We need a motorized engraving and milling spindle with automatic tool change for CNC router builders. Their customers cut wood, plastics and aluminium all day and don't want to stop for each tool. Plan on 1,500 a year, priced in the middle of the market. It should run up to 24,000 rpm and give 7 kW continuously from 12,000 rpm upwards, with side loads up to 500 N at the nose. Taper run-out should be 0.003 mm at most. Tools are ISO 30 holders with DIN 69872 pull studs. I want at least 2.4 kN of pull on the holder, and the tool must stay put if the air fails. Count on a million tool changes, and the control must be able to tell whether a tool is clamped or free.

The machines have a 380 V three-phase inverter, 24 V, 6 bar air and a regulated low-pressure air line, both in 8 mm tube. There's no water, so it has to stay cool without it, at low speed too. Dust is everywhere. The slide plate has two rows of M8 clearance holes, 90 mm apart, with hole spacing along the rows that differs per customer. Two 8 mm dowels sit 286 mm apart on the centreline, and the spindle axis must be 69 mm off the plate. Keep it within 165 mm wide, 215 mm high off the plate and 650 mm long, and under 36 kg. Service wants to change bearings without touching the motor winding.

We turn, mill and grind ourselves. Around us we have the usual foundries, die casters, forges, extruders, sheet-metal and welding shops, plastic and rubber moulders, stampers, winders, spring makers, heat treaters and coaters.

# The design

## What the numbers ask for

- **Torque.** I rate the motor at 8 kW to leave a margin over 7. At 12,000 rpm that is 8,000 / (2π × 200) = 6.4 Nm.
- **Side load.** The front bearing centres lie 43.5 and 93.5 mm behind the shaft's end. If that pair alone carries 500 N at the end, the first bearing sees 500 × 93.5 / 50 = 935 N.
- **Tool grip.** With 2.7 kN of pull, friction of 0.1 and a mean radius of 12.4 mm, the taper passes 0.1 × 2,700 × 0.0124 / (0.144 + 0.099) = 14 Nm, twice the motor's torque. The shaft needs no drive keys, provided the inverter limits peak torque to less than the taper passes.
- **Release.** The clamp springs reach 3.7 kN, the return springs 0.6 and the seals about 0.1. A dry, stuck taper may need 1.5 kN (an estimate). The sum is 5.9 kN from 6 bar.

## Layout: everything on one axis

| Choice | Alternative | Why it loses |
|---|---|---|
| Induction motor built round the shaft | Separate motor with a belt | A 112 mm stator beside a 68 mm bearing is 180 mm wide. Above it, 69 + 34 + 112 = 215 mm leaves nothing for walls |
| Springs clamp, air releases | Air clamps | The tool drops when air fails |
| Two 85 mm pistons in series | One piston | 5.9 kN needs a 112 mm bore. With 11.4 mm of wall for bolts its radius is 67 mm, which leaves 2 mm above the mounting plate |
| Cylinder floats and hooks onto the shaft | Cylinder fixed to the housing | 3.7 kN, or 5.2 with a stuck taper, would pass through standing bearings at each change |
| Separately fed fan | Fan on the shaft | At 12,000 rpm, where torque is highest, it turns at half speed, and at standstill not at all |

From the tool backwards come the labyrinth, front bearings, motor, rear bearings, release cylinder and fan. The terminal box lies low on top, so the height stays at 194 mm.

## Bearings at 24,000 rpm

The front pair is 7008, back to back, 35 mm apart. Its mean diameter times speed is 54 × 24,000 = 1.3 million, near the limit for greased bearings with ceramic balls. The pair locates the shaft both ways. The rear pair, 7006, slides in its seat: the 268 mm of steel between the middles of the two pairs grows 0.15 mm when it warms by 50 K. Six coil springs keep it loaded.

The rear seat is open to the front, and the 55 mm rear bearings pass through the 65.8 mm stator bore. Shaft, nose and all four bearings therefore come out forward as one cartridge, and the winding stays in the housing.

## Motor in an aluminium body

The rotor is 65 mm across and 120 mm long, with a 0.4 mm air gap. At 6.4 Nm the shear on its surface is 6,400 / (2π × 32.5² × 120) = 0.008 MPa, modest for air cooling. Open rotor slots, 1.5 mm wide, keep leakage low at 800 Hz.

Aluminium outgrows steel by about 12 millionths per kelvin, so 112 mm loses 0.16 mm of grip over 120 K. The stator is shrunk in with 0.16 mm and stays tight up to a housing at about 140 °C.

The housing is a finned tube tied by ribs to an outer skin. A 92 mm fan blows along the channels and out at the front. Two T-slots take M8 T-nuts at any spacing, and two reamed holes take the dowels.

## Clamp and release

Two stacks of nested disc springs work in series, each 430 N/mm and 96 mm free. With no holder each is 91.25 mm long. A clamped holder sits 3 mm into the stroke: (9.5 + 3) × 215 = 2.7 kN. At the full 7.5 mm they reach 3.7 kN.

The springs pull a drawbar with a four-fingered gripper. The shaft's bore locks the fingers behind the stud, and a wider recess lets them spring open. The last 0.6 mm knocks the holder out, and a shim sets that amount. A guide ring between the stacks lifts the drawbar's critical speed from about 16,000 to 36,000 rpm, an estimate to be tested.

The pistons give 0.6 × (5,675 + 5,360) = 6.6 kN over 10 mm: 1.5 mm of running gap, 1 mm of float and 7.5 mm of stroke. As pressure rises, the cylinder moves back 1 mm until its base catches a nut on the shaft. The force then closes on the shaft, and the bearings carry only about 0.5 kN from the float springs plus seal drag. Air through the hollow drawbar cleans the taper.

Two sensors read bands on the drawbar's tail. "Released" switches halfway through the knock-out, so a stuck holder doesn't read as free. Both sit in eccentric bushes that are set from outside.

A third sensor watches the shaft turn. If the inverter wrongly reported standstill, release air would throw out a turning tool, so the control gives that air only when sensor and inverter both report standstill. The sensor sits in the rear cap, 0.5 mm off the rear locknut, and counts its four slots. At 24,000 rpm the nut's rim runs at 56.5 m/s, so a slot 5 mm wide passes in 0.088 ms. An inductive sensor for 3 kHz needs 0.167 ms and could go blind from about 12,700 rpm. This one is a Hall sensor for 15 kHz, which needs 0.033 ms. Half a second without a pulse means less than 30 rpm. A dead sensor reads as standstill too, so the control stops the motor if it is driven and no pulses come, and then holds back release air until pulses have come again. The pulses at full speed are still to be tested.

## Keeping dust out of the nose

Low-pressure air passes a 2 mm orifice and leaks out through a labyrinth with 0.2 mm a side. The smallest ring gap is π × 50 × 0.2 = 31 mm², ten times the orifice, so the orifice sets the flow.

## Pieces, materials and processes at 1,500 a year

| Pieces | Material | Process, and what it asks |
|---|---|---|
| Housing | 6063-T6 | Extruded, bored, milled, anodised; stock in the bore |
| Nose, cap, labyrinth ring, nose nut, seal sleeve | Stainless 420 | Turned, passivated; thread and grinding reliefs |
| Shaft | 16MnCr5 | Turned, deep-drilled, case-hardened, ground; reliefs at shoulders |
| Bearing spacers | 100Cr6 | Turned, ground in pairs to equal length |
| Rear seat and cap, preload and balance rings, reaction nut | 42CrMo4 | Turned |
| Drawbar train, guides | 42CrMo4 | Turned; sliding pieces hardened and ground |
| Gripper | Spring steel | Turned, slit, hardened, fingers set open |
| Stator and rotor cores | M270-35A | Stamped 0.35 mm sheet, stacked |
| Winding | Copper | Wound into the stator, varnished |
| Rotor cage | A380 | Die-cast into the core; drafted end rings |
| Cylinder base, barrels, pistons | 6061-T6 | Turned, drilled, hard-anodised; lead-ins for seals |
| Push rod | 42CrMo4 | Turned, nitrided, ground |
| Terminal box, air plate | 6061-T6 | Milled; round inside corners |
| Cowl | A356 | Cast in a metal mould, milled; 1° draft |
| Lid; fan guard, sensor clamp | 5052; stainless 304 | Laser-cut |
| Sensor bushes | Stainless 303 | Turned |
| Gasket | NBR | Cut from sheet |
| Coil springs | Spring steel | Coiled |

Bearings, disc stacks, locknut, seals, piston guide rings, sensors, thermal switch, fan, terminals, glands, elbows and screws are bought.

## Order of assembly

1. Shrink the rear seat and wound stator into the hot housing and fit their set screws. A jig holds the seat's angle to half a degree, so that the rotation sensor later meets its thread in the rear cap.
2. Shrink rotor and balance rings onto the shaft, grind the rotor true, load the drawbar train from behind and balance.
3. Build the cartridge on the bench: nose, front bearings, spacers, sleeve, cap and nose nut, then rear bearings and locknut.
4. Screw the cartridge into the housing. Add preload ring and rear cap. Screw the rotation sensor into the cap from above, through the housing, until it touches the locknut's rim, turn it back half a turn and close the hole over it with silicone. It ends 10 mm down the hole, so it needs two notches in its tail, by which a pronged tube turns it. It must come out before the cap does. Add cylinder base and reaction nut.
5. Pick the shim, fit the target nut, run up and trim the balance in the nose nut and reaction nut.
6. Add return springs, barrels, the drawbar's two sensors, air plate, terminal box, wiring, fan, cowl and lid.

## Check against the brief

| Target | Verdict |
|---|---|
| 24,000 rpm | Bearings near their limit with grease; to be tested, once the shaft's critical speed is worked out |
| 7 kW continuous | Rated 8 kW; to be tested |
| 500 N side load | Shaft's bending stress met: 500 × 43.5 / 5,470 mm³ = 4 MPa, where the steel endures hundreds; bearing life to be calculated from 935 N plus preload, and tested |
| Run-out 0.003 mm | To be tested |
| ISO 30, DIN 69872 | Met: 7/24 taper, 31.75 mm at the gauge line, gripper for the 13 mm knob |
| Pull 2.4 kN | 2.7 kN at the stacks' nominal rate, before friction; to be tested on each spindle |
| Held without air | Met, by springs |
| Release at 6 bar | Not shown yet: 6.6 kN against 5.9, but at the stacks' nominal rate, without disc friction and with a guessed taper force. The stacks' order must cap their force, and the sum be redone with that cap |
| A million changes | To be tested |
| Clamped and free signals | Two sensors fitted; switching points to be tested |
| Cooling without water; dust | Motor losses must first be set against the fan's flow through the channels; then both to be tested |
| 380 V, 24 V, 8 mm tubes | 24 V and tubes met; winding at 380 V to be tested |
| Plate, dowels, 69 mm axis | Met: slots 90 mm apart, dowel holes 286, axis 69 up |
| 165 × 215 × 650 mm | Met, 148 × 194 × 578 |
| 36 kg | Met, 32 kg |
| Bearings without the winding | Met, cartridge comes out forward |
| Middle price | Not costed |

Weak spots that stay open:

- **Cage alloy.** A380 is a common die-casting alloy, but the cage loses about 2.6 times as much as one in 99.7% aluminium. It is the first thing to change if the rotor runs hot.
- **Power at top speed.** Pull-out is estimated at only 9 kW at 24,000 rpm. It must be recalculated for the final winding at 380 V; fewer turns would raise it.
- **Return springs.** They give 410 N at rest, against seals that may break away at 270 N. The seals must be greased, and this needs measuring on the first cylinder.
- **Reaction nut.** Only threadlocker secures its right-hand thread. Before the design is released it needs a mechanical lock too, which isn't in the model yet. The cylinder base surrounds the nut, so the lock must be set from behind, such as a slit in the nut that axial screws draw together to clamp the thread.

design.py (build123d, millimetres) builds the pieces and their assembly, and ends with product, the parts list, where each made piece names the folder of its shop programs. Its other words: bodies: what moves as one, the first standing still; joins: how the copies of a body hold; joints: a tree, each at 0 in the pose drawn; after: joints that move first; stops: copies that meet at the end of a range; followers: pushed along until they touch; springs: their two ends; order: each copy with the way it comes from, and how far; show: about six seconds of the product at work; stands: false if it is held, hung or bolted down; mounted: what a wall, door or bench holds; part_of: the larger machine; limbs: a latch, tab or flap that bends as part of its piece; yearly: how many are made in a year; spec: the ratings, loads, sizes and flows of such a product; harnesses: wires and cables with their ends, holds and runs, cut to length; tolerances: datums, sizes and fits that matter, by piece. Part 1 of 3:

FILE: design.py
"""Air-cooled ISO 30 motor spindle, 8 kW, 24,000 rpm, with pneumatic tool release."""
from math import cos, radians, sin, sqrt, tan
from typing import NamedTuple

from build123d import *

# A piece's Z runs from the tool toward the fan, its Y upward. Names in _Z are stations behind the gauge line.

EDGE, SEAT_EDGE = 0.5, 0.2  # broken edges of turned pieces; smaller where a narrow shoulder seats
BREAK = 0.3  # on the other cut edges that a hand meets: mouths of holes, lips, and the housing's front end and T-slots
PITCH = {3: 0.5, 4: 0.7, 5: 0.8, 6: 1, 8: 1.25}
REARWARD, FORWARD, UP, DOWN = (0, 0, 1), (0, 0, -1), (0, 1, 0), (0, -1, 0)

# Body
BODY_W, BODY_TOP, BODY_BASE, BODY_R, SKIN = 148, 73, 69, 90, 3
HOUSING_Z, HOUSING_L, COLLAR_L, COLLAR_R, LUG_OVERRUN = 126, 366, 16, 64, 2
RAW_BORE, TUBE_R, FIN_R, FIN_T = 106, 61, 66, 2.5
TOP_RIB, SIDE_RIB, SCREW_RIB, WEB, WEB_BOSS, WEB_BOSS_R = 23, 20, 14, 3, 9, 68
SCREW_RIB_ANGLE, WEB_ANGLES, FIN_ANGLES = 62, (40, -33), (14, 20.5, 27, 33.5, 47.5, -14, -20.5, -27, -40)
SLOT_X, SLOT_THROAT, SLOT_W, SLOT_H, SLOT_DEPTH = 45, 10, 16.5, 7.5, 17  # T-slot 10 to ISO 299, for M8 nuts to DIN 508
STATOR_D, SEAT_D, CYLINDER_D, SHRINK = 112, 110, 108, 0.16  # core and seat stay tight in a housing at 140 C

# Nose
CAP_Z, NOSE_Z, NOSE_D, CAP_BOSS_D, CAP_PCD = 12, 33, 110, 73, 100
FLANGE_D, FLANGE_T, FLANGE_PCD, SPIGOT_L = 136, 12, 124, 14
NUT_D, NUT_L, BALANCE_PCD, LABYRINTH_GAP = 66, 16, 46.5, 0.2
CUP_D, SLEEVE_D, END_GAP = 58, 50, 0.5
CAP_GAP = 0.1  # the cap's spigot is ground to suit each set of bearings, so that this gap stays and the screws clamp them
SEAL_AIR_ANGLE, SEAL_AIR_R, SEAL_AIR_Z, SEAT_SCREW_Z = 165, 44, 23.5, 346

# Shaft and bearings
GAUGE_D, TAPER = 31.75, 7 / 24  # ISO 30
FRONT_BORE, FRONT_OD, FRONT_W, FRONT_Z, FRONT_SPACER = 40, 68, 15, 36, 35  # 7008, back to back
REAR_BORE, REAR_OD, REAR_W, REAR_Z, REAR_SPACER = 30, 55, 13, 321, 5  # 7006
FRONT_END, REAR_END = FRONT_Z + 2 * FRONT_W + FRONT_SPACER, REAR_Z + 2 * REAR_W + REAR_SPACER
SHAFT_L, FRONT_SHOULDER, REAR_SHOULDER, MOUTH_BORE, GRIPPER_BORE, SPRING_BORE = 382, 47, 36, 18, 19.5, 21
SEAT_Z, SEAT_L, REAR_CAP_L, LOCKNUT_D, LOCKNUT_L, PRELOAD_D, PRELOAD_T = 318, 38, 13, 45, 12, 63, 3
PRELOAD_SPRING, PRELOAD_PCD = (6, 1, 12), 56  # outside, wire, fitted length

# Motor
CORE_Z, CORE_L, ROTOR_D, ROTOR_BORE, AIR_GAP = 168, 120, 65, 40, 0.4
STATOR_SCREW_Z, STATOR_SCREW_L, STATOR_NOTCH = CORE_Z + CORE_L / 2, 12, (12, 1.5)  # the screw finds the notch within 3.5 degrees
SLOTS, SLOT_R, TOOTH, SLOT_MOUTH = 24, (34, 47), 4.4, 2.2
COIL_END_L, COIL_END_R = 25, (34.5, 50)
SWITCH_Z, SWITCH_R, SWITCH_ANGLE = 302, COIL_END_R[1] + 1.5, 35  # thermal switch on the rear coil end
BARS, BAR_R, BAR_SIZE, BAR_MOUTH, END_RING_L, END_RING_D = 22, 28.6, (6.5, 4), 1.5, 10, (49, 64)  # open slots keep the leakage low at 800 Hz
BALANCE_L, BALANCE_T = 17, 6

# Tool clamp, drawn with no holder in it
STUD_SHOULDER, STUD_END, STUD_NECK, STUD_KNOB, STUD_SLOPE = 47.8 + 19, 47.8 + 24, 9, 13, tan(radians(15))  # pull stud DIN 69872 on an ISO 30 holder
STROKE, CLAMPED, KNOCK_OUT, RUNNING_GAP = 7.5, 3, 0.6, 1.5  # a holder is clamped so far into the stroke
LIP_D, LIP_T, THROAT_D, NECK_D, LOCKED_L = STUD_NECK + 0.8, 4, STUD_KNOB + 0.4, 15.6, 2  # on a clamped holder the heads lie so far in the bore
GRIPPER_L, FINGER_L, FINGER_SET = 80, 61, 2.1  # the fingers are tempered so many degrees open; the knob passes at 1.85
GRIPPER_Z = round(STUD_SHOULDER - LIP_T - (STUD_KNOB - LIP_D) / 2 * STUD_SLOPE + CLAMPED, 1)
SLIT, SAW_D, SAW_OFFSET, SAW_END = 3, 40, 22, FINGER_L - 12.5
CARRIER_Z, BAR_Z, BAR_D, BAR_END, BAR_FLATS, FLAT_L = STUD_END - KNOCK_OUT + STROKE, 160, 10, 10, 8.5, 19
STACK_Z, STACK_L, STACK_PAIRS, GUIDE_L = 165.5, 91.25, 32, 4
MIDDLE_Z = STACK_Z + STACK_L
HEAD_Z, HEAD_L, TAIL_D, TAIL_END, SHIM_T = MIDDLE_Z + GUIDE_L + STACK_L, 14, 14, 404, 1  # the shim is picked to give the knock-out
STOP_Z, TARGET_Z, TARGET_D, TARGET_L, BANDS_L, BAND = HEAD_Z + HEAD_L, 395, 34, 14, 10.5, 2.5

# Sensors. The first switches halfway through the knock-out; the second faces its band only while a holder is clamped.
SENSOR_Z = (TARGET_Z - STROKE + KNOCK_OUT / 2, TARGET_Z + BANDS_L - BAND / 2 - CLAMPED)
SENSOR_THREAD, SENSOR_L, SENSOR_Y, SENSOR_CABLE = (5, 0.5), 25, TARGET_D / 2 + 0.5, 3
BUSH_X, BUSH_Y, BUSH_D, ECCENTRIC, BUSH_FLANGE, BUSH_HEAD = -2, 30, 10, 1.5, (12, 2), 4  # turning a bush shifts its sensor along the shaft
CLAMP_Y, CLAMP_T, CLAMP_SCREW_X = BODY_TOP + 0.1, 2, 8
SPIN_X, SPIN_Z, SPIN_GAP = -1.5, REAR_END + LOCKNUT_L - 2.5, 0.5  # the third sits in the rear cap, beside the seal air duct, and counts the locknut's slots
SPIN_THREAD, SPIN_L = (8, 1), 40
SENSORS = [*[(BUSH_X + ECCENTRIC, z, SENSOR_Y) for z in SENSOR_Z], (SPIN_X, SPIN_Z, LOCKNUT_D / 2 + SPIN_GAP)]  # x, station and height of each face

# Release cylinder. It floats back until its base catches the shaft's reaction nut, so its force passes the bearings by.
BASE_Z, BASE_L, BASE_D, HOOK_T, BOLT_PCD, BUSH_SLOT = SEAT_Z + SEAT_L + REAR_CAP_L, 44, 106, 6, 95, 20
FLOAT, FLOAT_SPRING, FLOAT_PCD, SHOULDER_L = 1, (12.5, 1.8, 20), 76, 30
BORE, PISTON_STROKE, PISTON_T, PISTON_L, STAGE, ROD_D = 85, RUNNING_GAP + FLOAT + STROKE, 14, 20, 40, 20  # 6.6 kN at 6 bar
BARREL_Z, BARREL_L, REAR_BARREL_L, BARREL_SEALS = BASE_Z + BASE_L, 37, 42, (7, 33)
PISTON_Z, ROD_Z = BARREL_Z + PISTON_STROKE, TARGET_Z + TARGET_L + RUNNING_GAP
RETURN_SPRING, RETURN_PCD = (12, 1.6, 44), 72  # shot-peened, 410 N at rest; the greased seals drag 120 N, and break away at 270

# Air inlet, terminal box and fan
PORT_Z, PORT_X, PORT_SEAL_X, ELBOW_H = 430, (2, 26), (2.5, 27.5), 14
PLATE_X, PLATE_Z, PLATE_T = (-7.5, 40), (420, 452), 7.5
DUCT, RELEASE_X = (6.5, 61), 32  # seal air duct and release air hole
BOX_Z, BOX_L, BOX_W, BOX_H, NOTCH = 216, 124, 88, 47, (12, 30)
BOX_WALL, BOX_FLOOR, BOX_INNER_R, GASKET_T, LID_T = 5, 6, 12, 1, 2.5
FLOOR_Y, LID_Y = BODY_TOP + BOX_FLOOR, BODY_TOP + BOX_H + 0.85 * GASKET_T
GLAND_X, GLAND_Y = (-20, 20), 100
MOTOR_WAY, FAN_WAY = (-3.5, 302, 12.5), (-18, 318, 9)  # x, station, diameter
SENSOR_WAY, CABLE_PITCH = (0, 88.9, 14), 4.2  # x, height and diameter in the box's rear wall
STUDS_AT, STUD_PITCH, STUD_BLOCK_H = (-7, 245), 15, 14
STRIP_AT, STRIP_PITCH, STRIP_H, POLES, STRIP_SCREWS = (22, 296), 3.81, 14, 13, 58
EARTH_AT, LUG_T, WASHER_T = (-34, 300), 0.8, 0.5
COWL_Z, COWL_D, COWL_L, FOOT_T, COWL_WALL, COWL_END, DRAFT = HOUSING_Z + HOUSING_L, 145, 80, 14, 4, 5, 1
FAN_SIDE, FAN_T, FAN_HOLES, FAN_BORE, GUARD_T = 92, 38, 82.5, 88, 1.5
FAN_Z, AXIS_HEIGHT = COWL_Z + COWL_L - COWL_END - FAN_T, BODY_BASE


class Holes(NamedTuple):
    """A line of a piece's hole table. With a pitch, d and depth are the thread's, and drill is the core hole's depth."""
    name: str
    places: list
    along: tuple
    d: float
    depth: float
    pitch: float = 0
    drill: float = 0
    counterbore: tuple = ()
    countersink: float = 0


def tapped(name, places, along, d, depth, pitch=0, drill=0):
    pitch = pitch or PITCH[d]
    return Holes(name, places, along, d, depth, pitch, drill or depth + 3 * pitch)


def chamfered(h):
    """The same holes with their mouths broken."""
    return h._replace(countersink=(h.counterbore[0] if h.counterbore else h.d) + 2 * BREAK)


def polar(r, angle, z=0):
    return r * cos(radians(angle)), r * sin(radians(angle)), z


def bolt_circle(pcd, count, z=0, start=0):
    return [polar(pcd / 2, start + 360 * k / count, z) for k in range(count)]


def drill(table):
    """Cuts a hole table into the piece that is being built."""
    down = dict(align=(Align.CENTER, Align.CENTER, Align.MAX), mode=Mode.SUBTRACT)
    for h in table:
        with Locations(*[Plane(p, z_dir=-Vector(h.along)) for p in h.places]):
            Cylinder(h.d / 2, h.depth, **down)
            if h.drill > h.depth:
                Cylinder((h.d - h.pitch) / 2, h.drill, **down)
            if h.counterbore:
                Cylinder(h.counterbore[0] / 2, h.counterbore[1], **down)
            if h.countersink:
                Cone(h.d / 2, h.countersink / 2, (h.countersink - h.d) / 2, **down)


class Turned(NamedTuple):
    """A turned shape. Steps are (diameter, to z), or (from diameter, to diameter, to z) for a cone; grooves are (root diameter, from z, to z)."""
    outside: list
    inside: list
    grooves: list = []
    recesses: list = []
    edge: float = EDGE

    def outline(self):
        """(diameter, z) round the half section, rearward along the outside first, with its square edges broken."""
        sides = []
        for steps in (self.outside, self.inside):
            starts = [0, *(step[-1] for step in steps)]
            sides.append([p for z, step in zip(starts, steps) for p in ((step[0], z), (step[-2], step[-1]))])
        points, broken = list(dict.fromkeys(sides[0] + sides[1][::-1])), []
        for before, (d, z), after in zip(points[-1:] + points, points, points[1:] + points[:1]):
            a, b = (Vector((p[0] - d) / 2, p[1] - z) for p in (before, after))
            open_edge = d and ((d, z) in sides[0] or z in (0, self.outside[-1][-1]))
            square = open_edge and abs(a.dot(b)) < 1e-6 and a.cross(b).Z < 0 and min(a.length, b.length) > 1.9 * self.edge
            cuts = [v.normalized() * self.edge for v in (a, b)] if square and self.edge else [Vector()]
            broken += [(round(d + 2 * v.X, 4), round(z + v.Y, 4)) for v in cuts]
        return broken

    def section(self):
        with BuildSketch(Plane.XZ) as half:
            Polygon(*[(d / 2, z) for d, z in self.outline()], align=None)
            for side, grooves in ((Align.MIN, self.grooves), (Align.MAX, self.recesses)):
                for d, start, end in grooves:
                    with Locations((d / 2, start)):
                        Rectangle(d / 2, end - start, align=(side, Align.MIN), mode=Mode.SUBTRACT)
        return half.sketch


def ring(outer, inner, length, edge=EDGE):
    return Turned([(outer, length)], [(inner, length)], edge=edge)


def turned(shape, holes=(), flats=None):
    """A turned piece with its holes, and spanner flats (across, from z, to z)."""
    with BuildPart() as piece:
        revolve(shape.section(), Axis.Z)
        drill(holes)
        if flats:
            across, start, end = flats
            with Locations((0, 0, start)), PolarLocations(across / 2, 2):
                Box(across, 2 * across, end - start, align=(Align.MIN, Align.CENTER, Align.MIN), mode=Mode.SUBTRACT)
    return piece.part


def on_top(y):
    """A plane that faces up at height y; a point on it is (-x, z)."""
    return Plane((0, y, 0), x_dir=(-1, 0, 0), z_dir=(0, 1, 0))


# ---------------------------------------------------------------- housing, box and cowl
BOX_SCREWS = [(x, z) for x in (-35, 35) for z in (263, 321)]
PLATE_SCREWS = [(-1, 445), (34, 445)]
COWL_ANGLES, COWL_LUG = (60, 120, 240, 300), 8
COWL_SCREWS = [polar(FLANGE_PCD / 2, a) for a in COWL_ANGLES]


def housing_top(*places):
    return [(x, BODY_TOP, z - HOUSING_Z) for x, z in places]


RELIEF_D, RELIEF_Z = CYLINDER_D + 1.4, [PORT_Z - HOUSING_Z + z for z in (-6, -3, 3, 6)]  # the barrel's seal passes clear of the air hole
HOUSING_BORE = [(STATOR_D, CORE_Z + CORE_L - HOUSING_Z), (SEAT_D, SEAT_Z + SEAT_L - HOUSING_Z), (CYLINDER_D, RELIEF_Z[0]),
                (CYLINDER_D, RELIEF_D, RELIEF_Z[1]), (RELIEF_D, RELIEF_Z[2]), (RELIEF_D, CYLINDER_D, RELIEF_Z[3]), (CYLINDER_D, HOUSING_L - 3),
                (CYLINDER_D, CYLINDER_D + 2, HOUSING_L)]  # the cone leads the barrel's seals in
HOUSING_TUBE = Turned([(2 * BODY_R + 4, HOUSING_L)], HOUSING_BORE)
DUCT_D, DUCT_SLOT = 4.2, (4, 3)  # a slot in the front face leads the duct to the nose's spigot
HOUSING_FRONT_HOLES = [tapped("flange screws", bolt_circle(FLANGE_PCD, 6), REARWARD, 5, 12)]
DOWEL_HOLES = chamfered(Holes("dowel holes", [(0, -BODY_BASE, z) for z in (40, HOUSING_L - 40)], UP, 8, 8))  # H7, in line with the bore
BUSH_BORES = Holes("sensor bushes", housing_top(*[(BUSH_X, z) for z in SENSOR_Z]), DOWN, BUSH_D, 20,
                   counterbore=(BUSH_FLANGE[0] + 0.2, BODY_TOP + BUSH_FLANGE[1] - CLAMP_Y))
PORT_RECESSES = Holes("recesses for O-rings", housing_top(*[(x, PORT_Z) for x in PORT_SEAL_X]), DOWN, 16, 1.2)
CLAMP_HOLES = tapped("sensor clamp screws", housing_top(*[(CLAMP_SCREW_X, z) for z in SENSOR_Z]), DOWN, 3, 6.7)
HOUSING_HOLES = [
    tapped("cowl screws", [(x, y, HOUSING_L) for x, y, _ in COWL_SCREWS], FORWARD, 5, 12),
    tapped("duct plug", [(*DUCT, HOUSING_L)], FORWARD, 5, 8),
    tapped("box screws", housing_top(*BOX_SCREWS), DOWN, 4, 9.5),
    tapped("earth screw", housing_top(EARTH_AT), DOWN, 4, 9.5),
    tapped("air plate screws", housing_top(*PLATE_SCREWS), DOWN, 4, 9.5),
    Holes("seal air orifice", housing_top((DUCT[0], PORT_Z)), DOWN, 2, BODY_TOP - DUCT[1]),
    Holes("release air", housing_top((RELEASE_X, PORT_Z)), DOWN, 3, 33),
    Holes("motor leads", housing_top(MOTOR_WAY[:2]), DOWN, MOTOR_WAY[2], 21),
    Holes("fan lead", housing_top(FAN_WAY[:2]), DOWN, FAN_WAY[2], 6),
    chamfered(Holes("rotation sensor", housing_top((SPIN_X, SPIN_Z)), DOWN, 9, 20)),
    chamfered(tapped("stator screw", [(0, -BODY_BASE, STATOR_SCREW_Z - HOUSING_Z)], UP, 5, 15)),
    *[chamfered(tapped("seat screw", [(side * BODY_W / 2, 0, SEAT_SCREW_Z - HOUSING_Z)], (-side, 0, 0), 8, 22)) for side in (-1, 1)],
]


def body_outline(inset=0, stock=0):
    with BuildSketch() as outline:
        with Locations((0, (BODY_TOP - BODY_BASE - stock) / 2)):
            Rectangle(BODY_W - 2 * inset, BODY_TOP + BODY_BASE + stock - 2 * inset)
        Circle(BODY_R - inset, mode=Mode.INTERSECT)
    return outline.sketch


def spokes(angles, end, width, start=TUBE_R - 3, mode=Mode.ADD):
    """Radial ribs at these angles, on both sides."""
    with Locations(*[Rot(0, 0, turn) * Pos(start, 0) for turn in {t % 360 for a in angles for t in (a, 180 - a)}]):
        Rectangle(end - start, width, align=(Align.MIN, Align.CENTER), mode=mode)


def housing_section(stock=0):
    """The extrusion: a finned tube, tied to the skin by ribs, with air channels between. The stock lies on the mounting face."""
    with BuildSketch() as core:
        Circle(TUBE_R)
        Rectangle(TOP_RIB, 2 * BODY_R)
        Rectangle(2 * BODY_R, SIDE_RIB)
        spokes((SCREW_RIB_ANGLE, -SCREW_RIB_ANGLE), BODY_R, SCREW_RIB)
        spokes(WEB_ANGLES, BODY_R, WEB)
        spokes(FIN_ANGLES, FIN_R, FIN_T)
        with Locations(*[polar(WEB_BOSS_R, a) for a in (WEB_ANGLES[0], 180 - WEB_ANGLES[0])]):
            Circle(WEB_BOSS / 2)
        with Locations((-SLOT_X, -BODY_BASE), (SLOT_X, -BODY_BASE)):
            Rectangle(SLOT_W + 2 * SKIN + 2, 2 * (SLOT_DEPTH + SKIN))
    with BuildSketch() as channels:
        add(body_outline(SKIN))
        add(core.sketch, mode=Mode.SUBTRACT)
        fillet(channels.vertices(), 0.8)
    with BuildSketch() as section:
        add(body_outline(stock=stock))
        add(channels.sketch, mode=Mode.SUBTRACT)
        with Locations((-SLOT_X, SLOT_DEPTH - BODY_BASE), (SLOT_X, SLOT_DEPTH - BODY_BASE)):
            Rectangle(SLOT_W, SLOT_H, align=(Align.CENTER, Align.MAX), mode=Mode.SUBTRACT)
            Rectangle(SLOT_THROAT, 2 * SLOT_DEPTH, align=(Align.CENTER, Align.MAX), mode=Mode.SUBTRACT)
        Circle(RAW_BORE / 2, mode=Mode.SUBTRACT)
        with Locations(DUCT):
            Circle(DUCT_D / 2, mode=Mode.SUBTRACT)
    return section.sketch


def collar_outline():
    """What stands out ahead of the skin: the tube, four lugs and the screw pads."""
    with BuildSketch() as collar:
        spokes((SCREW_RIB_ANGLE, -SCREW_RIB_ANGLE), BODY_R, SCREW_RIB + 1)
        Circle(FLANGE_D / 2, mode=Mode.INTERSECT)
        Circle(COLLAR_R)
        with Locations((0, (BODY_TOP - BODY_BASE) / 2)):
            Rectangle(TOP_RIB + 1, BODY_TOP + BODY_BASE + 2 * LUG_OVERRUN)
        Rectangle(BODY_W + 2 * LUG_OVERRUN, SIDE_RIB + 1)
        offset(amount=4.2)
        offset(amount=-4.2)  # round inside corners for the cutter
        chamfer(collar.vertices().sort_by_distance((0, 0, 0))[-8:], LUG_OVERRUN + BREAK)  # crosses the skin, and so breaks the lugs' corners
    return collar.sketch


def make_housing():
    with BuildPart() as housing:
        extrude(housing_section(), HOUSING_L)
        with BuildSketch():
            Circle(BODY_R + 1)
            add(collar_outline(), mode=Mode.SUBTRACT)
        extrude(amount=COLLAR_L, mode=Mode.SUBTRACT)
        revolve(HOUSING_TUBE.section(), Axis.Z, mode=Mode.INTERSECT)
        with BuildSketch(), Locations((DUCT[0], DUCT[1] - 4.5)):
            SlotCenterToCenter(9, DUCT_SLOT[0], rotation=90)
        extrude(amount=DUCT_SLOT[1], mode=Mode.SUBTRACT)
        drill([*HOUSING_FRONT_HOLES, DOWEL_HOLES, BUSH_BORES, PORT_RECESSES, CLAMP_HOLES, *HOUSING_HOLES])
    return housing.part


# The box, its gasket and its lid lie in the plane (-x, z - BOX_Z) and rise along their own Z.
BOX_CORNERS = [(BOX_W / 2, 0), (BOX_W / 2, BOX_L), (-BOX_W / 2, BOX_L), (-BOX_W / 2, NOTCH[1]), (NOTCH[0] - BOX_W / 2, NOTCH[1]), (NOTCH[0] - BOX_W / 2, 0)]
LID_SCREWS = [(u - BOX_WALL * (1 if u > 0 else -1), v - BOX_WALL * (1 if v else -1)) for u, v in BOX_CORNERS if v != NOTCH[1]]
STUDS, STUD_Y = [(STUDS_AT[0] + (k - 1.5) * STUD_PITCH, STUDS_AT[1] + 3) for k in range(4)], FLOOR_Y + STUD_BLOCK_H
BLOCK_SCREWS = [(STUDS_AT[0] + side * STUD_PITCH, STUDS_AT[1] - 6) for side in (-1, 1)] + [(STRIP_AT[0], STRIP_AT[1] + side * STRIP_SCREWS / 2) for side in (-1, 1)]


def box_floor(*places):
    return [(-x, z - BOX_Z, 0) for x, z in places]


LID_HOLES = tapped("lid screws", [(u, v, BOX_H) for u, v in LID_SCREWS], FORWARD, 3, 8.5)
FLOOR_HOLES = [
    tapped("terminal screws", box_floor(*BLOCK_SCREWS), REARWARD, 3, BOX_FLOOR, drill=BOX_FLOOR),
    Holes("box and earth screws", box_floor(*BOX_SCREWS, EARTH_AT), REARWARD, 4.5, BOX_FLOOR),
    Holes("motor leads", box_floor(MOTOR_WAY[:2]), REARWARD, MOTOR_WAY[2], BOX_FLOOR),
    Holes("fan lead", box_floor(FAN_WAY[:2]), REARWARD, FAN_WAY[2], BOX_FLOOR),
]
GLAND_HOLES = [
    tapped("glands", [(x, BOX_L, GLAND_Y - BODY_TOP) for x in GLAND_X], DOWN, 20, 9, 1.5, 9),  # M20 x 1.5
    Holes("sensor cables", [(-SENSOR_WAY[0], BOX_L, SENSOR_WAY[1] - BODY_TOP)], DOWN, SENSOR_WAY[2], BOX_WALL + 1),
]


def box_outline():
    with BuildSketch() as outline:
        Polygon(*BOX_CORNERS, align=None)
        fillet(outline.vertices().sort_by_distance(BOX_CORNERS[4])[0], 6.5)  # round inside corner for the cutter
        fillet([v for v in outline.vertices() if (round(v.X), round(v.Y)) in BOX_CORNERS], 2)
    return outline.sketch


def box_room():
    """Round corners leave metal for the lid's screws."""
    inner, step = BOX_W / 2 - BOX_WALL, NOTCH[0] - BOX_W / 2 + BOX_WALL
    corners = [(inner, BOX_WALL), (inner, BOX_L - BOX_WALL), (-inner, BOX_L - BOX_WALL), (step, BOX_WALL)]
    with BuildSketch() as room:
        Polygon(*corners[:3], (-inner, NOTCH[1] + BOX_WALL), (step, NOTCH[1] + BOX_WALL), corners[3], align=None)
        fillet(room.vertices().sort_by_distance((-inner, NOTCH[1] + BOX_WALL))[0], 7)
        fillet([v for v in room.vertices() if (round(v.X), round(v.Y)) in corners], BOX_INNER_R)
    return room.sketch


def make_terminal_box():
    with BuildPart() as box:
        extrude(box_outline(), BOX_H)
        with BuildSketch(Plane.XY.offset(BOX_FLOOR)):
            add(box_room())
        extrude(amount=BOX_H, mode=Mode.SUBTRACT)
        drill([LID_HOLES, *FLOOR_HOLES, *GLAND_HOLES])
    return box.part


def make_lid():
    with BuildPart() as lid:
        with BuildSketch():
            add(box_outline())
            with Locations(*LID_SCREWS):
                Circle(1.7, mode=Mode.SUBTRACT)
        extrude(amount=LID_T)
    return lid.part


def make_gasket():
    with BuildPart() as gasket:
        with BuildSketch():
            add(box_outline())
            add(box_room(), mode=Mode.SUBTRACT)
            with Locations(*LID_SCREWS):
                Circle(1.7, mode=Mode.SUBTRACT)
        extrude(amount=GASKET_T)
    return gasket.part


# The air plate lies in the plane (-x, z - PORT_Z).
PIPE_THREAD = (9.73, 0.907)  # Rp1/8 to ISO 7
PLATE_HOLES = [
    tapped("air ports", [(-x, 0, PLATE_T) for x in PORT_X], FORWARD, PIPE_THREAD[0], PLATE_T, PIPE_THREAD[1], PLATE_T),
    Holes("screws", [(-x, z - PORT_Z, PLATE_T) for x, z in PLATE_SCREWS], FORWARD, 4.5, PLATE_T, countersink=9),
]


def plate_outline():
    with BuildSketch() as outline, Locations((-sum(PLATE_X) / 2, sum(PLATE_Z) / 2 - PORT_Z)):
        RectangleRounded(PLATE_X[1] - PLATE_X[0], PLATE_Z[1] - PLATE_Z[0], 2)
    return outline.sketch


def make_air_plate():
    with BuildPart() as plate:
        extrude(plate_outline(), PLATE_T)
        drill(PLATE_HOLES)
    return plate.part


FAN_SCREWS = bolt_circle(FAN_HOLES * sqrt(2), 4, COWL_L, 45)
COWL_HOLES = [
    Holes("cowl screws", [(x, y, COWL_L) for x, y, _ in COWL_SCREWS], FORWARD, 5.5, COWL_END + COWL_LUG),
    Holes("fan screws", FAN_SCREWS, FORWARD, 4.5, COWL_END),
]


def cowl_body(wall=0, start=0):
    """The foot and the round shell, or with a wall the room in them."""
    with BuildPart() as body:
        with BuildSketch(Plane.XY.offset(start)):
            add(body_outline(wall))
        extrude(amount=FOOT_T - wall - start, taper=DRAFT)
        with BuildSketch(Plane.XY.offset(FOOT_T - wall)):
            Circle(COWL_D / 2 - wall)
            with Locations((0, wall + 0.5 - BODY_BASE)):  # a flat clears the mounting face
                Rectangle(COWL_D, COWL_D, align=(Align.CENTER, Align.MAX), mode=Mode.SUBTRACT)
        extrude(amount=COWL_L - FOOT_T - (COWL_END - wall if wall else 0), taper=DRAFT)
        fillet(body.faces().sort_by(Axis.Z)[-1].edges(), 2)
    return body.part


def cowl_room(start=0):
    """Four lugs lead the screws' load into the shell."""
    with BuildPart() as room:
        add(cowl_body(COWL_WALL, start))
        with BuildSketch(Plane.XY.offset(COWL_L - COWL_END)), Locations(*[Rot(0, 0, a) * Pos(FLANGE_PCD / 2 + 6, 0) for a in COWL_ANGLES]):
            SlotCenterToCenter(12, 11)
        extrude(amount=COWL_LUG, dir=FORWARD, taper=2, mode=Mode.SUBTRACT)
        with BuildSketch(Plane.XY.offset(COWL_L - COWL_END)):
            Circle(FAN_BORE / 2 + 0.2)
        extrude(amount=COWL_END, taper=2)
    return room.part


def make_cowl():
    with BuildPart() as cowl:
        add(cowl_body())
        add(cowl_room(), mode=Mode.SUBTRACT)
        drill(COWL_HOLES)
    return cowl.part


def make_fan_guard():
    with BuildSketch() as slots:
        for r in range(FAN_BORE // 2, 14, -6):
            Circle(r)
            Circle(r - 4.2, mode=Mode.SUBTRACT)
        spokes((45, -45), FAN_BORE, 3, 10, Mode.SUBTRACT)
    with BuildPart() as guard:
        with BuildSketch():
            RectangleRounded(FAN_SIDE + 2, FAN_SIDE + 2, 6)
            add(slots.sketch, mode=Mode.SUBTRACT)
            with Locations(*[p[:2] for p in FAN_SCREWS]):
                Circle(2.25, mode=Mode.SUBTRACT)
        extrude(amount=GUARD_T)
    return guard.part


# ---------------------------------------------------------------- nose and labyrinth
NOSE_L, CAP_L = HOUSING_Z - NOSE_Z, NOSE_Z - CAP_GAP - CAP_Z
NOSE = Turned(
    [(NOSE_D, NOSE_L - FLANGE_T), (FLANGE_D, NOSE_L), (STATOR_D - 0.01, NOSE_L + SPIGOT_L)],
    [(FRONT_OD, FRONT_END - NOSE_Z), (FRONT_OD - 7, NOSE_L - FLANGE_T), (76, NOSE_L + SPIGOT_L)],
    [(STATOR_D - 5, NOSE_L, NOSE_L + 4)],  # takes the seal air round the spigot
    [(FRONT_OD + 0.6, FRONT_END - NOSE_Z - 2, FRONT_END - NOSE_Z)])
NOSE_FRONT_HOLES = [
    tapped("cap screws", bolt_circle(CAP_PCD, 6), REARWARD, 4, 11),
    Holes("counterbores", bolt_circle(FLANGE_PCD, 6, NOSE_L - FLANGE_T), REARWARD, 9.5, 5.5),
]
NOSE_REAR_HOLES = [
    Holes("flange screws", bolt_circle(FLANGE_PCD, 6, NOSE_L), FORWARD, 5.5, FLANGE_T),
    tapped("jacking holes", bolt_circle(FLANGE_PCD, 6, NOSE_L, 30), FORWARD, 6, FLANGE_T, drill=FLANGE_T),
]
FLANGE_MOUTHS = [  # of the counterbores and the jacking holes, on the flange's front face
    chamfered(Holes("mouths", [(x, y, NOSE_L - FLANGE_T) for x, y, _ in h.places], REARWARD, h.d, BREAK)) for h in (NOSE_FRONT_HOLES[1], NOSE_REAR_HOLES[1])]
NOSE_DUCT = Holes("seal air duct", [polar(SEAL_AIR_R, SEAL_AIR_ANGLE)], REARWARD, 4, NOSE_L + 5)
NOSE_INLET = Holes("seal air inlet", [polar(STATOR_D / 2 - 2.5, SEAL_AIR_ANGLE, NOSE_L + 2)], polar(-1, SEAL_AIR_ANGLE), 3, 9.5)

RING_Z, RING_L, RING_BORE = CAP_Z + END_GAP, 7.5, SLEEVE_D + 2 * LABYRINTH_GAP
CAP_BORE = NUT_D + 2 * LABYRINTH_GAP
CAP = Turned(
    [(CAP_BOSS_D, 1), (NOSE_D, CAP_L), (FRONT_OD - 0.02, FRONT_Z - CAP_Z)],
    [(CAP_BORE, RING_L + END_GAP), (CUP_D, 14.5), (RING_BORE, CAP_L), (FRONT_OD - 7, FRONT_Z - CAP_Z)])
CAP_HOLES = [
    chamfered(Holes("screws", bolt_circle(CAP_PCD, 6, 1), REARWARD, 4.5, CAP_L - 1, counterbore=(8, 4.4))),
    chamfered(tapped("dust hood holes", bolt_circle(CAP_PCD, 6, 1, 30), REARWARD, 5, 10)),
]
CAP_AIR_HOLES = [
    Holes("seal air", [polar(SEAL_AIR_R, SEAL_AIR_ANGLE, CAP_L)], FORWARD, 4, NOSE_Z - SEAL_AIR_Z, counterbore=(7, 1.2 - CAP_GAP)),
    chamfered(tapped("seal air plug", [polar(NOSE_D / 2, SEAL_AIR_ANGLE, SEAL_AIR_Z - CAP_Z)], polar(-1, SEAL_AIR_ANGLE), 5, 7.5, drill=27)),
]
LABYRINTH_RING = Turned([(CUP_D - 2 * LABYRINTH_GAP, NUT_L - CAP_Z), (CAP_BORE + 0.1, RING_L)], [(RING_BORE, RING_L)], edge=0.3)
NOSE_THREAD = (38, 1)
NOSE_NUT = Turned([(54, 4), (62, 8), (NUT_D, NUT_L)], [(NOSE_THREAD[0], CAP_Z), (CUP_D, NUT_L)], [(NUT_D - 1.6, 9.5, 11)])
NUT_HOLES = [chamfered(tapped("balancing holes", bolt_circle(BALANCE_PCD, 8, 0, 30), REARWARD, 3, 6))]
SLEEVE_L = FRONT_Z - CAP_Z
SEAL_SLEEVE = Turned([(SLEEVE_D, SLEEVE_L - 2), (FRONT_SHOULDER, SLEEVE_L)], [(FRONT_BORE + 0.03, SLEEVE_L)], [(SLEEVE_D - 3, z, z + 2) for z in (2, 16)])


def make_nose():
    return turned(NOSE, [*NOSE_FRONT_HOLES, *NOSE_REAR_HOLES, *FLANGE_MOUTHS, NOSE_DUCT, NOSE_INLET])


def make_front_cap():
    return turned(CAP, CAP_HOLES + CAP_AIR_HOLES)


def make_labyrinth_ring():
    return turned(LABYRINTH_RING)


def make_nose_nut():
    with BuildPart() as nose_nut:
        add(turned(NOSE_NUT, NUT_HOLES))
        groove = nose_nut.edges().filter_by(GeomType.CIRCLE).filter_by_position(Axis.Z, *NOSE_NUT.grooves[0][1:])
        chamfer(groove.group_by(SortBy.RADIUS)[-1], BREAK)
    return nose_nut.part


def make_seal_sleeve():
    return turned(SEAL_SLEEVE)


# ---------------------------------------------------------------- shaft and bearing seats
ROTOR_SEAT, TAIL_THREAD, STOP_THREAD = ROTOR_BORE + 0.07, (REAR_BORE, 1.5), (22, 1)
TAPER_L, RAMP_END = (GAUGE_D - MOUTH_BORE) / TAPER, GRIPPER_Z - CLAMPED + LIP_T - LOCKED_L
TAPER_LIP = GAUGE_D - BREAK * TAPER  # where the mouth's chamfer meets the taper
RECESS = (GRIPPER_BORE + 4.5, 55, RAMP_END - 4.5 / 2)
ROTOR_Z, ROTOR_END = CORE_Z - BALANCE_L, CORE_Z + CORE_L + BALANCE_L
SHAFT = Turned(
    [(NOSE_THREAD[0], 15), (FRONT_BORE, FRONT_END), (FRONT_SHOULDER, ROTOR_Z), (ROTOR_SEAT, ROTOR_END), (REAR_SHOULDER, REAR_Z),
     (REAR_BORE, REAR_END), (TAIL_THREAD[0], SHAFT_L)],
    [(TAPER_LIP + 2 * BREAK, TAPER_LIP, BREAK), (TAPER_LIP, MOUTH_BORE, TAPER_L), (MOUTH_BORE, RECESS[1]), (RECESS[0], RECESS[2]),
     (RECESS[0], GRIPPER_BORE, RAMP_END), (GRIPPER_BORE, STACK_Z - GUIDE_L), (SPRING_BORE, STOP_Z - 2), (STOP_THREAD[0], SHAFT_L)],
    [(36.4, 12.5, 15), (FRONT_BORE - 0.8, FRONT_END - 2.5, FRONT_END), (ROTOR_BORE - 0.8, ROTOR_Z, ROTOR_Z + 2.5),
     (REAR_BORE - 0.8, REAR_Z, REAR_Z + 2.5), (27.8, REAR_END - 2, REAR_END + 1)])
SHAFT_FLATS = (32, ROTOR_END + 1, REAR_Z - 3)  # hold the shaft while its nuts are tightened
FRONT_INNER_SPACER, FRONT_OUTER_SPACER = ring(FRONT_SHOULDER, FRONT_BORE + 0.05, FRONT_SPACER), ring(FRONT_OD - 0.1, FRONT_OD - 7, FRONT_SPACER)
REAR_INNER_SPACER, REAR_OUTER_SPACER = ring(REAR_SHOULDER, REAR_BORE + 0.05, REAR_SPACER), ring(REAR_OD - 0.1, REAR_OD - 6, REAR_SPACER)
PRELOAD_RING, PRELOAD_Z, REAR_CAP_Z = ring(PRELOAD_D, REAR_OD - 6, PRELOAD_T, 0.3), REAR_END + PRELOAD_T, SEAT_Z + SEAT_L
SEAT_GROOVE = (SEAT_D - 4, SEAT_SCREW_Z - SEAT_Z - 4.25, SEAT_SCREW_Z - SEAT_Z + 4.25)  # takes the side screws at any angle
SEAT_BORE = REAR_OD + 0.025  # closes as the housing grips the seat, and still lets the outer rings slide
REAR_SEAT = Turned(  # open to the front, so that the shaft goes in with its bearings on
    [(SEAT_D + SHRINK, SEAT_L)], [(REAR_OD + 1.5, SEAT_BORE, 2), (SEAT_BORE, REAR_END - SEAT_Z - 1), (PRELOAD_D + 0.2, SEAT_L)], [SEAT_GROOVE])
SEAT_HOLES = tapped("rear cap screws", bolt_circle(82, 3, SEAT_L, 70), FORWARD, 5, 10)  # clear of the rotation sensor on top
REACTION_Z, REACTION_HUB, REACTION_D = REAR_END + LOCKNUT_L, 40, 55
REACTION_L, REACTION_NECK = SHAFT_L - REACTION_Z, BASE_Z + HOOK_T + FLOAT - REACTION_Z
REACTION_NUT = Turned([(REACTION_HUB, REACTION_NECK), (REACTION_D, REACTION_L)], [(TAIL_THREAD[0], REACTION_L)])
REACTION_HOLES = tapped("balancing holes", bolt_circle(47, 8, REACTION_L), FORWARD, 4, REACTION_L - REACTION_NECK, drill=REACTION_L - REACTION_NECK)
REAR_CAP = Turned([(CYLINDER_D - 0.1, REAR_CAP_L)], [(LOCKNUT_D + 1, REACTION_Z - REAR_CAP_Z + 1), (REACTION_HUB + 0.6, REAR_CAP_L)])  # the gaps shield the bearings
SPRING_POCKETS = Holes("spring pockets", bolt_circle(PRELOAD_PCD, 6), REARWARD, 6.5, PRELOAD_Z + PRELOAD_SPRING[2] - REAR_CAP_Z)
REAR_CAP_HOLES = [
    Holes("screws", [(x, y, REAR_CAP_L) for x, y, _ in SEAT_HOLES.places], FORWARD, 5.5, REAR_CAP_L, counterbore=(9.5, 5.5)),
    tapped("shoulder screws", bolt_circle(FLOAT_PCD, 3, REAR_CAP_L, 30), FORWARD, 6, REAR_CAP_L, drill=REAR_CAP_L),
    tapped("rotation sensor", [(SPIN_X, CYLINDER_D / 2, SPIN_Z - REAR_CAP_Z)], DOWN, SPIN_THREAD[0], 32, SPIN_THREAD[1], 32)._replace(counterbore=(8.6, 16)),
]


def make_shaft():
    return turned(SHAFT, flats=SHAFT_FLATS)


def make_front_inner_spacer():
    return turned(FRONT_INNER_SPACER)


def make_front_outer_spacer():
    return turned(FRONT_OUTER_SPACER)


def make_rear_inner_spacer():
    return turned(REAR_INNER_SPACER)


def make_rear_outer_spacer():
    return turned(REAR_OUTER_SPACER)


def make_preload_ring():
    return turned(PRELOAD_RING)


def make_preload_spring():
    return coil_spring(*PRELOAD_SPRING)


def make_rear_seat():
    return turned(REAR_SEAT, [SEAT_HOLES])


def make_rear_cap():
    return turned(REAR_CAP, [SPRING_POCKETS, *REAR_CAP_HOLES])


def make_reaction_nut():
    """Its holes and the nose nut's are the two planes in which the running spindle is trimmed; a pin spanner takes all eight."""
    return turned(REACTION_NUT, [REACTION_HOLES])


def coil_spring(outer, wire, length):
    return turned(ring(outer, outer - 2 * wire, length, 0))


# ---------------------------------------------------------------- motor
STATOR_FIT, STATOR_BORE, NOTCH_Y = STATOR_D + SHRINK, ROTOR_D + 2 * AIR_GAP, STATOR_NOTCH[1] - STATOR_D / 2
BALANCE_RING = Turned([(END_RING_D[1], BALANCE_T), (END_RING_D[0] - 1, BALANCE_L)], [(ROTOR_BORE, BALANCE_L)])  # steel, to grow with the shaft
BALANCE_HOLES = tapped("balancing holes", bolt_circle(55, 12), REARWARD, 5, BALANCE_T, drill=BALANCE_T)


def stator_slots():
    """Slots between teeth with parallel sides."""
    half = [r * sin(radians(180 / SLOTS)) - TOOTH / 2 for r in SLOT_R]
    with BuildSketch() as slot:
        Polygon((SLOT_R[0], -half[0]), (SLOT_R[1], -half[1]), (SLOT_R[1], half[1]), (SLOT_R[0], half[0]), align=None)
        fillet(slot.vertices(), 1)
    with BuildSketch() as slots, PolarLocations(0, SLOTS):
        add(slot.sketch)
    return slots.sketch


def make_stator_core(stock=0):
    with BuildPart() as core:
        with BuildSketch():
            Circle(STATOR_FIT / 2 + stock)
            Circle(STATOR_BORE / 2, mode=Mode.SUBTRACT)
            add(stator_slots(), mode=Mode.SUBTRACT)
            with PolarLocations(SLOT_R[0], SLOTS):
                Rectangle(4, SLOT_MOUTH, mode=Mode.SUBTRACT)
            with Locations((0, NOTCH_Y)):
                Rectangle(STATOR_NOTCH[0], 4, align=(Align.CENTER, Align.MAX), mode=Mode.SUBTRACT)
        extrude(amount=CORE_L)
    return core.part


def make_winding():
    """Three phases in star, with their slot liners; the ends stand 2 clear of the core."""
    with BuildPart() as winding:
        with BuildSketch(Plane.XY.offset(-6)):
            add(stator_slots())
        extrude(amount=CORE_L + 12)
        with BuildSketch(Plane.XZ), Locations(*[(COIL_END_R[0] - 1, z) for z in (-COIL_END_L, CORE_L + 2)]):
            RectangleRounded(COIL_END_R[1] - COIL_END_R[0] + 1, COIL_END_L - 2, 2.5, align=Align.MIN)
        revolve(axis=Axis.Z)
    return winding.part


def rotor_bars(stock=0):
    with BuildSketch() as bars:
        with PolarLocations(BAR_R, BARS):
            SlotOverall(*BAR_SIZE)
            Rectangle(BAR_SIZE[0], BAR_MOUTH, align=(Align.MIN, Align.CENTER))
        Circle(ROTOR_D / 2 + stock, mode=Mode.INTERSECT)
    return bars.sketch


def make_rotor_core(stock=0):
    with BuildPart() as core:
        with BuildSketch():
            Circle(ROTOR_D / 2 + stock)
            Circle(ROTOR_BORE / 2 - stock, mode=Mode.SUBTRACT)
            add(rotor_bars(stock + 1), mode=Mode.SUBTRACT)
        extrude(amount=CORE_L)
    return core.part


def make_rotor_cage():
    inner, outer = (d / 2 for d in END_RING_D)
    with BuildPart() as cage:
        extrude(rotor_bars(), CORE_L)
        with BuildSketch(Plane.XZ):
            for face, way in ((0, -1), (CORE_L, 1)):
                Polygon(*[(inner, face), (outer, face), (outer - 0.5, face + way * END_RING_L), (inner + 1, face + way * END_RING_L)][::way], align=None)
        revolve(axis=Axis.Z)
    return cage.part


def make_balance_ring():
    """One at each end of the rotor; grub screws in them bring the finished shaft to G2.5."""
    return turned(BALANCE_RING, [BALANCE_HOLES])


# ---------------------------------------------------------------- tool clamp
SLIDING, LIP_END = GRIPPER_BORE - 0.06, round(LIP_T + (THROAT_D - LIP_D) / 2 * STUD_SLOPE, 2)
GRIPPER_THREAD, BAR_THREAD, TARGET_THREAD = (15, 1), (8, 1), (12, 1)
GRIPPER = Turned(
    [(SLIDING - 2, SLIDING, 1), (SLIDING, LIP_T), (SLIDING, NECK_D, LIP_T + 2), (NECK_D, FINGER_L - 2), (NECK_D, SLIDING, FINGER_L + 1.6), (SLIDING, GRIPPER_L)],
    [(THROAT_D, LIP_D, (THROAT_D - LIP_D) / 2), (LIP_D, LIP_T), (LIP_D, THROAT_D, LIP_END), (THROAT_D, GRIPPER_L - 15), (14, GRIPPER_L - 12),
     (GRIPPER_THREAD[0], GRIPPER_L)])
CARRIER_L, CARRIER_NECK = BAR_Z - CARRIER_Z, GRIPPER_Z + GRIPPER_L - CARRIER_Z
CARRIER = Turned(
    [(10, CARRIER_NECK - 10), (GRIPPER_THREAD[0], CARRIER_NECK), (SLIDING, CARRIER_L)],
    [(4, CARRIER_L - 15), (7, CARRIER_L - 12), (BAR_THREAD[0], CARRIER_L)], [(13.4, CARRIER_NECK - 2, CARRIER_NECK)], edge=SEAT_EDGE)
CARRIER_FLATS = (17, CARRIER_L - 7, CARRIER_L)
BAR_L = HEAD_Z - BAR_Z + 2 * BAR_END
DRAWBAR = Turned([(BAR_THREAD[0], BAR_END), (BAR_D, BAR_L - BAR_END), (BAR_THREAD[0], BAR_L)], [(3, BAR_L)],
                 [(6.5, BAR_END - 2, BAR_END), (6.5, BAR_L - BAR_END, BAR_L - BAR_END + 2)], edge=0.4)
GUIDE_BUSH, MIDDLE_GUIDE = (ring(SPRING_BORE - 0.05, bore, GUIDE_L, SEAT_EDGE) for bore in (0, BAR_D + 0.05))
TAIL_L, TAIL_NECK, TAIL_TIP = TAIL_END - HEAD_Z, TARGET_Z - HEAD_Z - 3, 2
DRAWBAR_HEAD = Turned(
    [(SPRING_BORE - 0.06, HEAD_L), (TAIL_D, TAIL_NECK), (TARGET_THREAD[0], TAIL_L - TAIL_TIP), (10, TAIL_L)],
    [(BAR_THREAD[0], 12), (7, 15), (4, TAIL_L)], [(10.4, TAIL_NECK, TAIL_NECK + 2)], edge=SEAT_EDGE)
HEAD_FLATS = (19, 0, 6)
STOP_L, STOP_HEAD = SHAFT_L - STOP_Z, 4  # six turns are in before it meets the free springs
STOP_BUSH = Turned([(STOP_THREAD[0], STOP_L), (28, STOP_L + STOP_HEAD)], [(TAIL_D + 0.1, STOP_L + STOP_HEAD)], [(20.4, STOP_L - 2, STOP_L)])
STOP_FLATS = (24, STOP_L, STOP_L + STOP_HEAD)
TARGET_FLOOR = TAIL_END + SHIM_T - TARGET_Z
TARGET_NUT = Turned(
    [(TARGET_D, BANDS_L), (20, TARGET_L)], [(TARGET_THREAD[0], TARGET_FLOOR - 1.5), (11, TARGET_FLOOR), (4, TARGET_L)],
    [(TARGET_D - 8, BAND, BANDS_L - BAND)], edge=SEAT_EDGE)
TARGET_FLATS = (17, BANDS_L, TARGET_L)


def make_gripper():
    """Four spring fingers, drawn shut: they open by themselves in the shaft's recess, and the bore locks them behind the stud's knob."""
    with BuildPart() as gripper:
        revolve(GRIPPER.section(), Axis.Z)
        for plane in (Plane.XZ, Plane.YZ):
            with BuildSketch(plane), Locations((-SAW_OFFSET, SAW_END / 2), (SAW_OFFSET, SAW_END / 2)):
                SlotCenterToCenter(SAW_END, SAW_D, rotation=90)
            extrude(amount=SLIT / 2, both=True, mode=Mode.SUBTRACT)
    return gripper.part


def make_gripper_carrier():
    """Its pin knocks the holder out, and blows air into the taper."""
    return turned(CARRIER, flats=CARRIER_FLATS)


def make_drawbar():
    return turned(DRAWBAR, flats=(BAR_FLATS, 0, BAR_END + FLAT_L))


def guide_bore():
    with BuildSketch() as bore:
        Circle(BAR_D / 2 + 0.15)
        Rectangle(BAR_FLATS + 0.2, 2 * BAR_D, mode=Mode.INTERSECT)
    return bore.sketch


def make_guide_bush():
    """The springs clamp it to the shaft, and its flats keep the drawbar from turning."""
    with BuildPart() as bush:
        revolve(GUIDE_BUSH.section(), Axis.Z)
        extrude(guide_bore(), GUIDE_L, mode=Mode.SUBTRACT)
    return bush.part


def make_middle_guide():
    """Floats between the two stacks, and keeps the drawbar from whirling."""
    return turned(MIDDLE_GUIDE)


def make_drawbar_head():
    return turned(DRAWBAR_HEAD, flats=HEAD_FLATS)


def make_stop_bush():
    return turned(STOP_BUSH, flats=STOP_FLATS)


def make_target_nut():
    """Screwed down on the shim; the push rod bears on its end."""
    return turned(TARGET_NUT, flats=TARGET_FLATS)


# ---------------------------------------------------------------- sensor mounts
BUSH_L = CLAMP_Y + BUSH_HEAD - BUSH_Y
SENSOR_BUSH = Turned([(BUSH_D - 0.04, BUSH_L - BUSH_HEAD - BUSH_FLANGE[1]), (BUSH_FLANGE[0], BUSH_L - BUSH_HEAD), (BUSH_D, BUSH_L)], [(0, BUSH_L)], edge=SEAT_EDGE)
BUSH_HOLE = tapped("sensor and cable", [(0, ECCENTRIC, 0)], REARWARD, SENSOR_THREAD[0], 15, SENSOR_THREAD[1], BUSH_L)
BUSH_FLATS = (8, BUSH_L - BUSH_HEAD + 1, BUSH_L)


def make_sensor_bush():
    return turned(SENSOR_BUSH, [BUSH_HOLE], BUSH_FLATS)


def make_sensor_clamp():
    """Presses the flanges of both bushes down. It lies in the plane (-x, z - SENSOR_Z[0])."""
    pitch, heel = SENSOR_Z[1] - SENSOR_Z[0], CLAMP_SCREW_X + 4.5
    with BuildPart() as clamp:
        with BuildSketch():
            with Locations((-heel, pitch / 2)):
                RectangleRounded(heel - BUSH_X, pitch + 15, 1, align=(Align.MIN, Align.CENTER))
            for x, d in ((BUSH_X, BUSH_D + 0.4), (CLAMP_SCREW_X, 3.4)):
                with Locations((-x, 0), (-x, pitch)):
                    Circle(d / 2, mode=Mode.SUBTRACT)
        extrude(amount=CLAMP_T)
    return clamp.part


# ---------------------------------------------------------------- release cylinder
CYLINDER_BASE = Turned([(BASE_D, BASE_L)], [(REACTION_HUB + 2, HOOK_T), (REACTION_D + 2, BASE_L)])
SLOT_END, SLOT_FLOOR = SENSOR_Z[0] - FLOAT - BASE_Z, 26  # of the slot through which the sensor bushes pass
RETURN_Z, FLOAT_Z, CYLINDER_END = PISTON_Z - RETURN_SPRING[2], BASE_Z + SHOULDER_L - FLOAT_SPRING[2], BARREL_Z + BARREL_L + REAR_BARREL_L
RETURN_POCKETS = Holes("spring pockets", bolt_circle(RETURN_PCD, 6, BASE_L), FORWARD, RETURN_SPRING[0] + 0.5, BARREL_Z - RETURN_Z)
FLOAT_HOLES = Holes("shoulder screws", [(x, y, BASE_L) for x, y, _ in REAR_CAP_HOLES[1].places], FORWARD, 8.4, BASE_L, counterbore=(14, BARREL_Z - FLOAT_Z))
BASE_BOLTS = tapped("cylinder bolts", bolt_circle(BOLT_PCD, 6, BASE_L), FORWARD, 6, 24)
ROOM_L, VENT = PISTON_STROKE + PISTON_L, (0, BOLT_PCD / 2)

FRONT_BARREL = Turned(
    [(CYLINDER_D - 0.15, BARREL_L), (BORE + 0.9, BARREL_L + 2)], [(BORE + 1, BORE, 1.5), (BORE, ROOM_L), (ROD_D + 0.3, BARREL_L + 2)],
    [*((CYLINDER_D - 3.4, z - 1.35, z + 1.35) for z in BARREL_SEALS), (CYLINDER_D - 3, 12, 29.5)],  # air comes round between the seals
    [(ROD_D + 3.2, ROOM_L + 3.65, ROOM_L + 6.35)])
FRONT_BARREL_HOLES = [Holes("bolts", bolt_circle(BOLT_PCD, 6), REARWARD, 6.4, BARREL_L), Holes("vent", [(*VENT, 0)], REARWARD, 4.2, BARREL_L)]
BARREL_PORT = Holes("air port", [polar(CYLINDER_D / 2 - 1.5, 30, ROOM_L - 3)], polar(-1, 30), 4, 12)
REAR_BARREL = Turned([(BASE_D, REAR_BARREL_L)], [(BORE + 1, 4), (BORE + 1, BORE, 5.5), (BORE, ROOM_L + 5), (0, REAR_BARREL_L)])
REAR_BARREL_BOLTS = FRONT_BARREL_HOLES[0]._replace(depth=REAR_BARREL_L)
VENT_NOTCH = Holes("vent of the second stage", [(VENT[0], VENT[1] - 1.5, 0)], REARWARD, 9, 4)
BREATHER_HOLE = tapped("vent and breather", [(*VENT, REAR_BARREL_L)], FORWARD, 5, 7, drill=REAR_BARREL_L)  # both stages breathe here
PISTON_THREAD, GUIDE_GROOVE, SEAL_GROOVE = (16, 1.5), (BORE - 3, 2, 6), (BORE - 5.3, 8, 12)
PISTON = Turned([(BORE - 0.5, PISTON_T), (32, PISTON_L)], [(PISTON_THREAD[0], PISTON_L)], [GUIDE_GROOVE, SEAL_GROOVE])  # only its guide ring touches the bore
PISTON_PORT = Holes("air and spanner hole", [(0, 16, PISTON_L - 3)], DOWN, 4, 10)
